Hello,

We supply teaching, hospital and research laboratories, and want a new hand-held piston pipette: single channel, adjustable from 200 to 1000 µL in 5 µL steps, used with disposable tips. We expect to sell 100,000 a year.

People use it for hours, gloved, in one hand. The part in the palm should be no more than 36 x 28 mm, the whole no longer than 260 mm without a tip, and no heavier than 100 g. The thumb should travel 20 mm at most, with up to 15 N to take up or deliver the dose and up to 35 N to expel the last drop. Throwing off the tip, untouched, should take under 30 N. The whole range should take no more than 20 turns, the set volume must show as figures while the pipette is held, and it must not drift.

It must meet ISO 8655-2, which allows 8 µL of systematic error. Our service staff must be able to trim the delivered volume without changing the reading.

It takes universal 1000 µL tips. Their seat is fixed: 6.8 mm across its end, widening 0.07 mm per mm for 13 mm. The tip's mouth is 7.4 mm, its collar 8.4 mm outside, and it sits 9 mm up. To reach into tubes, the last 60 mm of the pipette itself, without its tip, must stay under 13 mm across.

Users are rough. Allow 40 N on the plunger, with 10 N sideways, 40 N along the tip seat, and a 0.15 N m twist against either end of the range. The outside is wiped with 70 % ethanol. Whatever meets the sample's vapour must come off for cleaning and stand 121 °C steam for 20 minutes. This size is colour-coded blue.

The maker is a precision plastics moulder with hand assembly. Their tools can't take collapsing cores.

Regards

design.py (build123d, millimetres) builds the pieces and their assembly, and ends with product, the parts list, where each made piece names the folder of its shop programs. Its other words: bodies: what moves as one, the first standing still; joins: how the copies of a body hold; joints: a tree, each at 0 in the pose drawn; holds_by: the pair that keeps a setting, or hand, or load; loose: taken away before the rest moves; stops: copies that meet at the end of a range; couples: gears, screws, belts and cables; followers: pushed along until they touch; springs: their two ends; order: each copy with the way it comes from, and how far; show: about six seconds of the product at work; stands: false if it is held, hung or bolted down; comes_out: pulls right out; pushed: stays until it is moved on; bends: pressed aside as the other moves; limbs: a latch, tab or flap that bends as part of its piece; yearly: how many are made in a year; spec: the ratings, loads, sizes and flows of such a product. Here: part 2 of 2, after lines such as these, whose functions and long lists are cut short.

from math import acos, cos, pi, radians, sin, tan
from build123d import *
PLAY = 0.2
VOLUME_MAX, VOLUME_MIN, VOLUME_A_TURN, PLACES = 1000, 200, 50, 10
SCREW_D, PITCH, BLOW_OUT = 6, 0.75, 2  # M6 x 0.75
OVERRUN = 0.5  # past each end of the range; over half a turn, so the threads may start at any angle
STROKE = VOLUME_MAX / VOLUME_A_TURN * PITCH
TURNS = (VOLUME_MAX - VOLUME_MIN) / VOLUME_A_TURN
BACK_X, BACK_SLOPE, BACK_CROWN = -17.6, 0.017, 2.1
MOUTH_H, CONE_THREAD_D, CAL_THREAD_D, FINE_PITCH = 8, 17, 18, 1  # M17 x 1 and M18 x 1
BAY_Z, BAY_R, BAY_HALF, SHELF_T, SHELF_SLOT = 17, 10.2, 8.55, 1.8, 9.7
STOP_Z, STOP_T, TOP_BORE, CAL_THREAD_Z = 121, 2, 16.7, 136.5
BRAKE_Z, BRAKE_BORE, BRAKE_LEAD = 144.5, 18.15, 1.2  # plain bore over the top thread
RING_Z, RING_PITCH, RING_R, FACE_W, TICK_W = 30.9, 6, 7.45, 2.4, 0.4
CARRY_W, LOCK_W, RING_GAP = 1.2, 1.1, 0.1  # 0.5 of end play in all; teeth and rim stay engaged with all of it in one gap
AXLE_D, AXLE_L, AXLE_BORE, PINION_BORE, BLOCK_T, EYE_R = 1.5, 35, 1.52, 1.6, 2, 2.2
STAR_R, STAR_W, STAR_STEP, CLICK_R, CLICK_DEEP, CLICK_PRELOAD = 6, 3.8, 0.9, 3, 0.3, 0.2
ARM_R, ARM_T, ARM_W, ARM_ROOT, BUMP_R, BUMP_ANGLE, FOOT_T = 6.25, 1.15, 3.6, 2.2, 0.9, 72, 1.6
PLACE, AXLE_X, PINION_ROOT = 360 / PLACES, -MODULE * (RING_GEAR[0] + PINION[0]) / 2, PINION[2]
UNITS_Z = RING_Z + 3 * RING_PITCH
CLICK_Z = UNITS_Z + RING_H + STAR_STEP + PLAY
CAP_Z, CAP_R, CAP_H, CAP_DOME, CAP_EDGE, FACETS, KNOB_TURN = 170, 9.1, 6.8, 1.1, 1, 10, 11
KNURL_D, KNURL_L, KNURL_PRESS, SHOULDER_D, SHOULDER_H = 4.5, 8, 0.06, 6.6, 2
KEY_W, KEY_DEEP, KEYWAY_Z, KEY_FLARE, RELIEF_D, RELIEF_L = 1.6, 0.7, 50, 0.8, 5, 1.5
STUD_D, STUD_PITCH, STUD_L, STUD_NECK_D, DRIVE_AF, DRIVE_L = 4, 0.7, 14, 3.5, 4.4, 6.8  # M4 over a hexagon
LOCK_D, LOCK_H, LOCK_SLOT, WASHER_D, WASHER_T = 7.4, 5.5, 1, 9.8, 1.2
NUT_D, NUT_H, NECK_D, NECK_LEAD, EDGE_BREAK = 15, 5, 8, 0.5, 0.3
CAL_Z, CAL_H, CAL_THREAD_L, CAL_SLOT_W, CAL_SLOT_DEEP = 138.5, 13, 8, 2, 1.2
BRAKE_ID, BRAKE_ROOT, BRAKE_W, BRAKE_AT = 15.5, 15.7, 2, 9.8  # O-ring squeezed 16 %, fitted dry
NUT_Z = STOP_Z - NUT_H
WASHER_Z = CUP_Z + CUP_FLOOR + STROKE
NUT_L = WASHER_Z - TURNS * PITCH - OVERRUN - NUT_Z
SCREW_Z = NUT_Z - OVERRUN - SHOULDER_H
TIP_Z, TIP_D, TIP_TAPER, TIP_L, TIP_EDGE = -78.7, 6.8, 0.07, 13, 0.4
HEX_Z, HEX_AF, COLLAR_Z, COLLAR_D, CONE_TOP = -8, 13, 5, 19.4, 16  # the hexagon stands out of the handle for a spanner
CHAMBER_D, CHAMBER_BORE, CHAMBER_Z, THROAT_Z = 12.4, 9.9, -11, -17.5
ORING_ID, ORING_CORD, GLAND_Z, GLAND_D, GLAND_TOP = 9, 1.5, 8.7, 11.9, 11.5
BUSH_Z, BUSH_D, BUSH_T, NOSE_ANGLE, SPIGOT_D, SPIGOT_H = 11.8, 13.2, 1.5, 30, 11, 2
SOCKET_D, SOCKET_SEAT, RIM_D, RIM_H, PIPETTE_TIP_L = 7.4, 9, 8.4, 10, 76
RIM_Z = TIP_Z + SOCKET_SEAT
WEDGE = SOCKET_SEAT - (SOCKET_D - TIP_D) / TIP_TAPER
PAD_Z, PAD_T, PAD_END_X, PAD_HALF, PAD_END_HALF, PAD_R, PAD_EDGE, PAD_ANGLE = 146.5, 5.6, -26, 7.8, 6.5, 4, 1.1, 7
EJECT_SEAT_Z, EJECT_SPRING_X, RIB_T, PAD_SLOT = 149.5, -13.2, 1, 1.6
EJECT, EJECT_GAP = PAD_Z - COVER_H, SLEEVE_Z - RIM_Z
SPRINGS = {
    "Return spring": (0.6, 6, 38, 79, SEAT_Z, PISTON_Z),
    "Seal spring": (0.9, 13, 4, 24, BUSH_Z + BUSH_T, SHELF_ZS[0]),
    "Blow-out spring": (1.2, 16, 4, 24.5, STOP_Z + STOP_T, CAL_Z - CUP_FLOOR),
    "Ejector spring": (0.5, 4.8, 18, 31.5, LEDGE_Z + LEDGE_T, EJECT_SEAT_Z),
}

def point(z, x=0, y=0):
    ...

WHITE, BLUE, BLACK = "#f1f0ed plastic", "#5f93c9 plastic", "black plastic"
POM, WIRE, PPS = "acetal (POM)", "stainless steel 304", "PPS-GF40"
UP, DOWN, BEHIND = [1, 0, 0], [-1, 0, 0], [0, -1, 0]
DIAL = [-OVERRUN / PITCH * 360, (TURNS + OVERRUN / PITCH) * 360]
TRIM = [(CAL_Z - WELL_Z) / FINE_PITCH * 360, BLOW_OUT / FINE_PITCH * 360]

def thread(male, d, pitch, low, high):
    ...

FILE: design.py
THREADS = {
    "Handle": [thread(False, CONE_THREAD_D, FINE_PITCH, MOUTH_H, BAY_Z), thread(False, CAL_THREAD_D, FINE_PITCH, CAL_THREAD_Z, BRAKE_Z)],
    "Tip cone": [thread(True, CONE_THREAD_D, FINE_PITCH, MOUTH_H, CONE_TOP)],
    "Calibration nut": [thread(True, CAL_THREAD_D, FINE_PITCH, 0, CAL_THREAD_L)],
    "Volume screw": [thread(True, SCREW_D, PITCH, SHOULDER_H + RELIEF_L, WASHER_Z - SCREW_Z),
                     thread(True, STUD_D, STUD_PITCH, WASHER_Z - SCREW_Z + DRIVE_L + STUD_PITCH, WASHER_Z - SCREW_Z + STUD_L)],
    "Adjustment nut": [thread(False, SCREW_D, PITCH, 0, NUT_L)],
    # Set to 0.2 N m with a drop of removable thread-locker, which is not listed
    "Lock nut": [thread(False, STUD_D, STUD_PITCH, 0, LOCK_H)],
}
MADE = {
    "Handle": ("ABS", WHITE), "Back cover": ("ABS", WHITE), "Hook insert": ("PP", BLUE), "Window": ("PC", "clear"),
    "Counter frame": ("PA6", BLACK), "Stop washer": (WIRE, "stainless steel"),
    "End block": ("PA6", BLACK), "Units ring": (POM, BLACK), "Number ring": (POM, BLACK), "Carry pinion": ("PA6", WHITE),
    "Click spring": (POM, WHITE), "Adjustment nut": ("brass C360", "brass"), "Spindle": (POM, WHITE), "Stop sleeve": (POM, WHITE),
    "Calibration nut": (POM, WHITE), "Knob": (POM, WHITE), "Lock nut": ("brass C360", "brass"), "Knob cap": ("PP", BLUE),
    "Tip cone": (PPS, BLACK), "Seal bush": ("PP", WHITE), "Piston": ("PVDF", BLACK), "Volume screw": (WIRE, "stainless steel"),
    "Ejector pusher": ("PP", BLUE), "Ejector sleeve": ("PP", BLUE), **{name: (WIRE, "stainless steel") for name in SPRINGS},
}
PIECES = {name: {"folder": name.lower().replace(" ", "_").replace("-", "_"), "material": material, "finish": finish}
          for name, (material, finish) in MADE.items()}
for name, threads in THREADS.items():
    PIECES[name]["threads"] = threads
PIECES["Click spring"]["flexible"] = True
PIECES["O-ring"] = {"bought": f"ORING {ORING_ID}x{ORING_CORD}", "material": "rubber EPDM"}
PIECES["Brake ring"] = {"bought": f"ORING {BRAKE_ID}x{ORING_CORD}", "material": "rubber EPDM"}
PIECES["Pinion axle"] = {"bought": f"ISO2338 {AXLE_D}x{AXLE_L}", "material": "stainless steel 304"}
PIECES["Pipette tip"] = {"bought": f"pipette tip {VOLUME_MAX} µL", "material": "PP medical", "finish": "clear", "grams": 0.6, "prop": True}
RINGS = ["Units ring-1", "Number ring-1", "Number ring-2", "Number ring-3"]
CLICKS = [("front click", 1), ("rear click", -1)]
DIGITS = ["units", "tens", "hundreds", "thousands"]


def put(copy, way=UP, travel=40):
    return {"put": [copy], "from": way, "travel": travel}


def seats(name, body, x=0):
    low, high = SPRINGS[name][4:]
    return {"copy": f"{name}-1", "from": ["frame", point(low, x)], "to": [body, point(high, x)]}


def act(name, joint, start, end, grip, place, by, curve):
    return {"act": name, "joint": joint, "from": start, "to": end, "grip": grip, "at": place, "hold": "Handle-1",
            "by": by, "curve": curve, "source": "worked"}


THUMB, SEAL, GREASE = point(CAP_Z + CAP_H + CAP_DOME), ["O-ring-1", "Piston-1"], "silicone grease"
TIP_FIT = ["Pipette tip-1", "Tip cone-1"]
product = {
    "name": "Adjustable single-channel pipette, 200 to 1000 µL",
    "yearly": 100000,
    "pieces": PIECES,
    "bodies": {
        "frame": ["Handle-1"], "nut": ["Adjustment nut-1"], "spindle": ["Volume screw-1", "Spindle-1", "Stop washer-1", "Knob-1", "Lock nut-1", "Knob cap-1"],
        "piston": ["Piston-1"], "calibration": ["Calibration nut-1", "Brake ring-1"], "stop sleeve": ["Stop sleeve-1"],
        "ejector": ["Ejector pusher-1", "Ejector sleeve-1"], "tip": ["Pipette tip-1"],
        **{digit: [ring] for digit, ring in zip(DIGITS, RINGS)}, **{f"carry {k}": [f"Carry pinion-{k}"] for k in (1, 2, 3)},
    },
    # The screw's knurl stands 0.1 a side over its drawn size
    "joins": [
        ["Back cover-1", "Handle-1", "weld"], ["Window-1", "Handle-1", "snap"], ["Hook insert-1", "Handle-1", "snap"],
        ["Spindle-1", "Volume screw-1", "press"], ["Knob cap-1", "Knob-1", "snap"], ["Ejector sleeve-1", "Ejector pusher-1", "snap"],
        ["End block-1", "Counter frame-1", "press"],
    ],
    # The plunger's range and lower stop are those at 1000 µL; they shorten by as much as the volume screw is run in
    "joints": [
        {"name": "plunger", "type": "slide", "on": "frame", "moves": "nut", "at": point(NUT_Z), "axis": DOWN, "range": [0, STROKE + BLOW_OUT]},
        {"name": "volume", "type": "screw", "on": "nut", "moves": "spindle", "at": point(STOP_Z), "axis": DOWN, "pitch": PITCH,
         "range": DIAL, "holds_by": ["Click spring-1", "Units ring-1"]},
        {"name": "piston", "type": "slide", "on": "frame", "moves": "piston", "at": point(BUSH_Z), "axis": DOWN, "range": [-OVERRUN, STROKE + BLOW_OUT]},
        {"name": "calibration", "type": "screw", "on": "frame", "moves": "calibration", "at": point(CAL_Z), "axis": DOWN, "pitch": FINE_PITCH,
         "range": TRIM, "comes_out": True, "holds_by": ["Brake ring-1", "Handle-1"]},
        {"name": "blow-out", "type": "slide", "on": "calibration", "moves": "stop sleeve", "at": point(CAL_Z), "axis": DOWN, "range": [0, BLOW_OUT]},
        {"name": "eject", "type": "slide", "on": "frame", "moves": "ejector", "at": point(0), "axis": DOWN, "range": [0, EJECT]},
        {"name": "tip", "type": "slide", "on": "frame", "moves": "tip", "at": point(RIM_Z), "axis": DOWN, "range": [0, EJECT],
         "loose": True, "holds_by": TIP_FIT},
        *[{"name": digit, "type": "hinge", "on": "frame", "moves": digit, "at": point(UNITS_Z - k * RING_PITCH + CARRY_W), "axis": DOWN}
          for k, digit in enumerate(DIGITS)],
        *[{"name": f"carry {k + 1}", "type": "hinge", "on": "frame", "moves": f"carry {k + 1}", "at": point(UNITS_Z - k * RING_PITCH, AXLE_X), "axis": UP}
          for k in range(3)],
    ],
    # The first stop is the washer meeting the preloaded stop sleeve; at the second, that sleeve lands on the handle
    "stops": [
        {"joint": "plunger", "at": 0, "between": ["Adjustment nut-1", "Handle-1"]},
        {"joint": "plunger", "at": STROKE + BLOW_OUT, "between": ["Stop washer-1", "Stop sleeve-1"]},
        {"joint": "blow-out", "at": 0, "between": ["Stop sleeve-1", "Calibration nut-1"]},
        {"joint": "blow-out", "at": BLOW_OUT, "between": ["Stop sleeve-1", "Handle-1"]},
        {"joint": "calibration", "at": TRIM[1], "between": ["Stop sleeve-1", "Handle-1"]},
        {"joint": "volume", "at": DIAL[0], "between": ["Volume screw-1", "Adjustment nut-1"]},
        {"joint": "volume", "at": DIAL[1], "between": ["Stop washer-1", "Adjustment nut-1"]},
        {"joint": "eject", "at": 0, "between": ["Ejector pusher-1", "Handle-1"]},
        {"joint": "eject", "at": EJECT, "between": ["Ejector pusher-1", "Back cover-1"]},
    ],
    "couples": [
        {"follows": "units", "drive": "volume", "ratio": 1, "between": ["Units ring-1", "Spindle-1"]},
    ],
    "followers": [
        {"joint": "piston", "between": ["Piston-1", "Spindle-1"], "toward": -1},
        {"joint": "blow-out", "between": ["Stop sleeve-1", "Stop washer-1"], "toward": -1},
        {"joint": "tip", "between": ["Pipette tip-1", "Ejector sleeve-1"], "pushed": True},
        *[{"joint": name, "between": [name, "Units ring-1"], "toward": -1} for name, _ in CLICKS],
        *[{"joint": joint, "between": pair, "pushed": True} for k in (1, 2, 3) for joint, pair in
          ((f"carry {k}", [f"Carry pinion-{k}", RINGS[k - 1]]), (DIGITS[k], [RINGS[k], f"Carry pinion-{k}"]))],
    ],
    "limbs": [{"name": name, "of": "Click spring-1", "box": [[-ARM_R - ARM_T, min(side * ARM_ROOT, side * BAY_HALF), -1], [BAY_R, max(side * ARM_ROOT, side * BAY_HALF), STAR_W]],
               "at": point(CLICK_Z + ARM_W / 2, -((ARM_R + ARM_T / 2) ** 2 - ARM_ROOT**2) ** 0.5, side * ARM_ROOT), "axis": [side, 0, 0], "range": [0, 5]} for name, side in CLICKS],
    "bends": [[name, "Units ring-1"] for name, _ in CLICKS],
    "springs": [seats("Return spring", "piston"), seats("Blow-out spring", "stop sleeve"), seats("Ejector spring", "ejector", EJECT_SPRING_X),
                seats("Seal spring", "frame")],
    # The rings turn while the spindle is screwed into its nut, so they are stacked that many turns from their reading
    "order": [
        {"put": ["Handle-1"]}, put("Window-1", [0, 0, 1]), put("Hook insert-1"),
        {"group": "counter", "steps": [
            {"put": ["Counter frame-1"]}, put("Pinion axle-1"),
            *[put(copy) for k in (3, 2, 1) for copy in (RINGS[k], f"Carry pinion-{k}")],
            put("Units ring-1"), put("Click spring-1"), put("End block-1")]},
        put("@counter", BEHIND),
        {"put": ["Adjustment nut-1"], "path": [[NUT_H - NUT_L - 1, 0, 0], [0, -30, 0]]},
        {"group": "spindle", "steps": [{"put": ["Spindle-1"]}, put("Volume screw-1")]},
        put("@spindle", DOWN, 164), put("Ejector spring-1"), put("Ejector pusher-1", BEHIND), put("Back cover-1", BEHIND),
        {"group": "calibration nut", "steps": [{"put": ["Calibration nut-1"]}, put("Brake ring-1")]},
        *[put(copy) for copy in ("Blow-out spring-1", "Stop sleeve-1", "@calibration nut", "Stop washer-1", "Knob-1", "Lock nut-1", "Knob cap-1")],
        {"group": "lower section", "steps": [
            {"put": ["Tip cone-1"]}, put("Return spring-1", travel=60), put("O-ring-1"), put("Seal bush-1"), put("Seal spring-1"), put("Piston-1", travel=60)]},
        put("@lower section", DOWN), put("Ejector sleeve-1", DOWN, 105), put("Pipette tip-1", DOWN),
    ],
    "show": [
        {"move": {"plunger": STROKE}, "seconds": 0.8}, {"move": {"plunger": 0}, "seconds": 0.8},
        {"move": {"plunger": STROKE + BLOW_OUT}, "seconds": 0.9}, {"move": {"plunger": 0}, "seconds": 0.6},
        {"move": {"eject": EJECT}, "seconds": 1.3, "steady": True}, {"move": {"eject": 0}, "seconds": 0.4}, {"move": {"volume": 720}, "seconds": 2},
    ],
    "stands": False,
    "spec": {
        "size": [257, 60, 24], "grams": 94,
        "mates": [["Tip cone-1", "tip cone 1000"]],
        # These meet only the sample's vapour, and only they, the seal's bush and spring and the sleeve bear 121 C
        "wetted": ["Tip cone-1", "Piston-1", "O-ring-1", "Return spring-1"], "meets": ["water", "ethanol", "autoclave"], "range_c": [5, 121],
        "work": [{"drive": "plunger", "by": "finger", "out": "piston", "travel": STROKE + BLOW_OUT},
                 {"drive": "volume", "by": "finger", "out": "piston", "travel": TURNS * PITCH + 2 * OVERRUN}],
        "loads": [{"joint": "plunger", "newtons": 40}, {"joint": "eject", "newtons": 30}, {"joint": "volume", "newton_metres": 0.15},
                  {"on": "Tip cone-1", "newtons": 40, "way": UP, "at": point(TIP_Z, TIP_D / 2 - TIP_EDGE)}],
        "flows": [{"of": "air", "bar": 0.05, "in": point(TIP_Z + 1), "out": point(0, CHAMBER_BORE / 2 - 1), "bore": 1}],
        "acts": [
            act("tip on", "tip", SOCKET_SEAT, 0, "Pipette tip-1", point(RIM_Z - RIM_H / 2, 0, RIM_D / 2), [TIP_FIT], [[SOCKET_SEAT, 0], [WEDGE, 0], [0, 30]]),
            act("plunger first stop", "plunger", 0, STROKE, "Knob cap-1", THUMB, ["Return spring-1", SEAL, GREASE], [[0, 8], [STROKE, 10.8]]),
            act("release to draw", "plunger", STROKE, 0, "Knob cap-1", THUMB, ["Return spring-1", SEAL, GREASE], [[STROKE, -7], [0, -4.2]]),
            act("plunger blow-out", "plunger", STROKE, STROKE + BLOW_OUT, "Knob cap-1", THUMB, ["Return spring-1", "Blow-out spring-1", SEAL, GREASE],
                [[STROKE, 10.8], [STROKE + 0.1, 25.5], [STROKE + BLOW_OUT, 28.7]]),
            act("tip eject", "eject", 0, EJECT, "Ejector pusher-1", point(PAD_Z + PAD_T - 1, BACK_X), ["Ejector spring-1", TIP_FIT],
                [[0, 2.6], [EJECT_GAP, 3.1], [EJECT_GAP + 0.1, 21.6], [EJECT_GAP + WEDGE, 3.3], [EJECT, 7.2]]),
            act("volume dial", "volume", 0, PLACE, "Knob cap-1", point(CAP_Z + CAP_H / 2, 0, CAP_R - PLAY),
                [["Click spring-1", "Units ring-1"], ["Volume screw-1", "Adjustment nut-1"], "Return spring-1"],
                [[0, 8], [5, 26], [12, 13], [24, 10], [30, 4], [36, 8]]),
        ],
    },
}
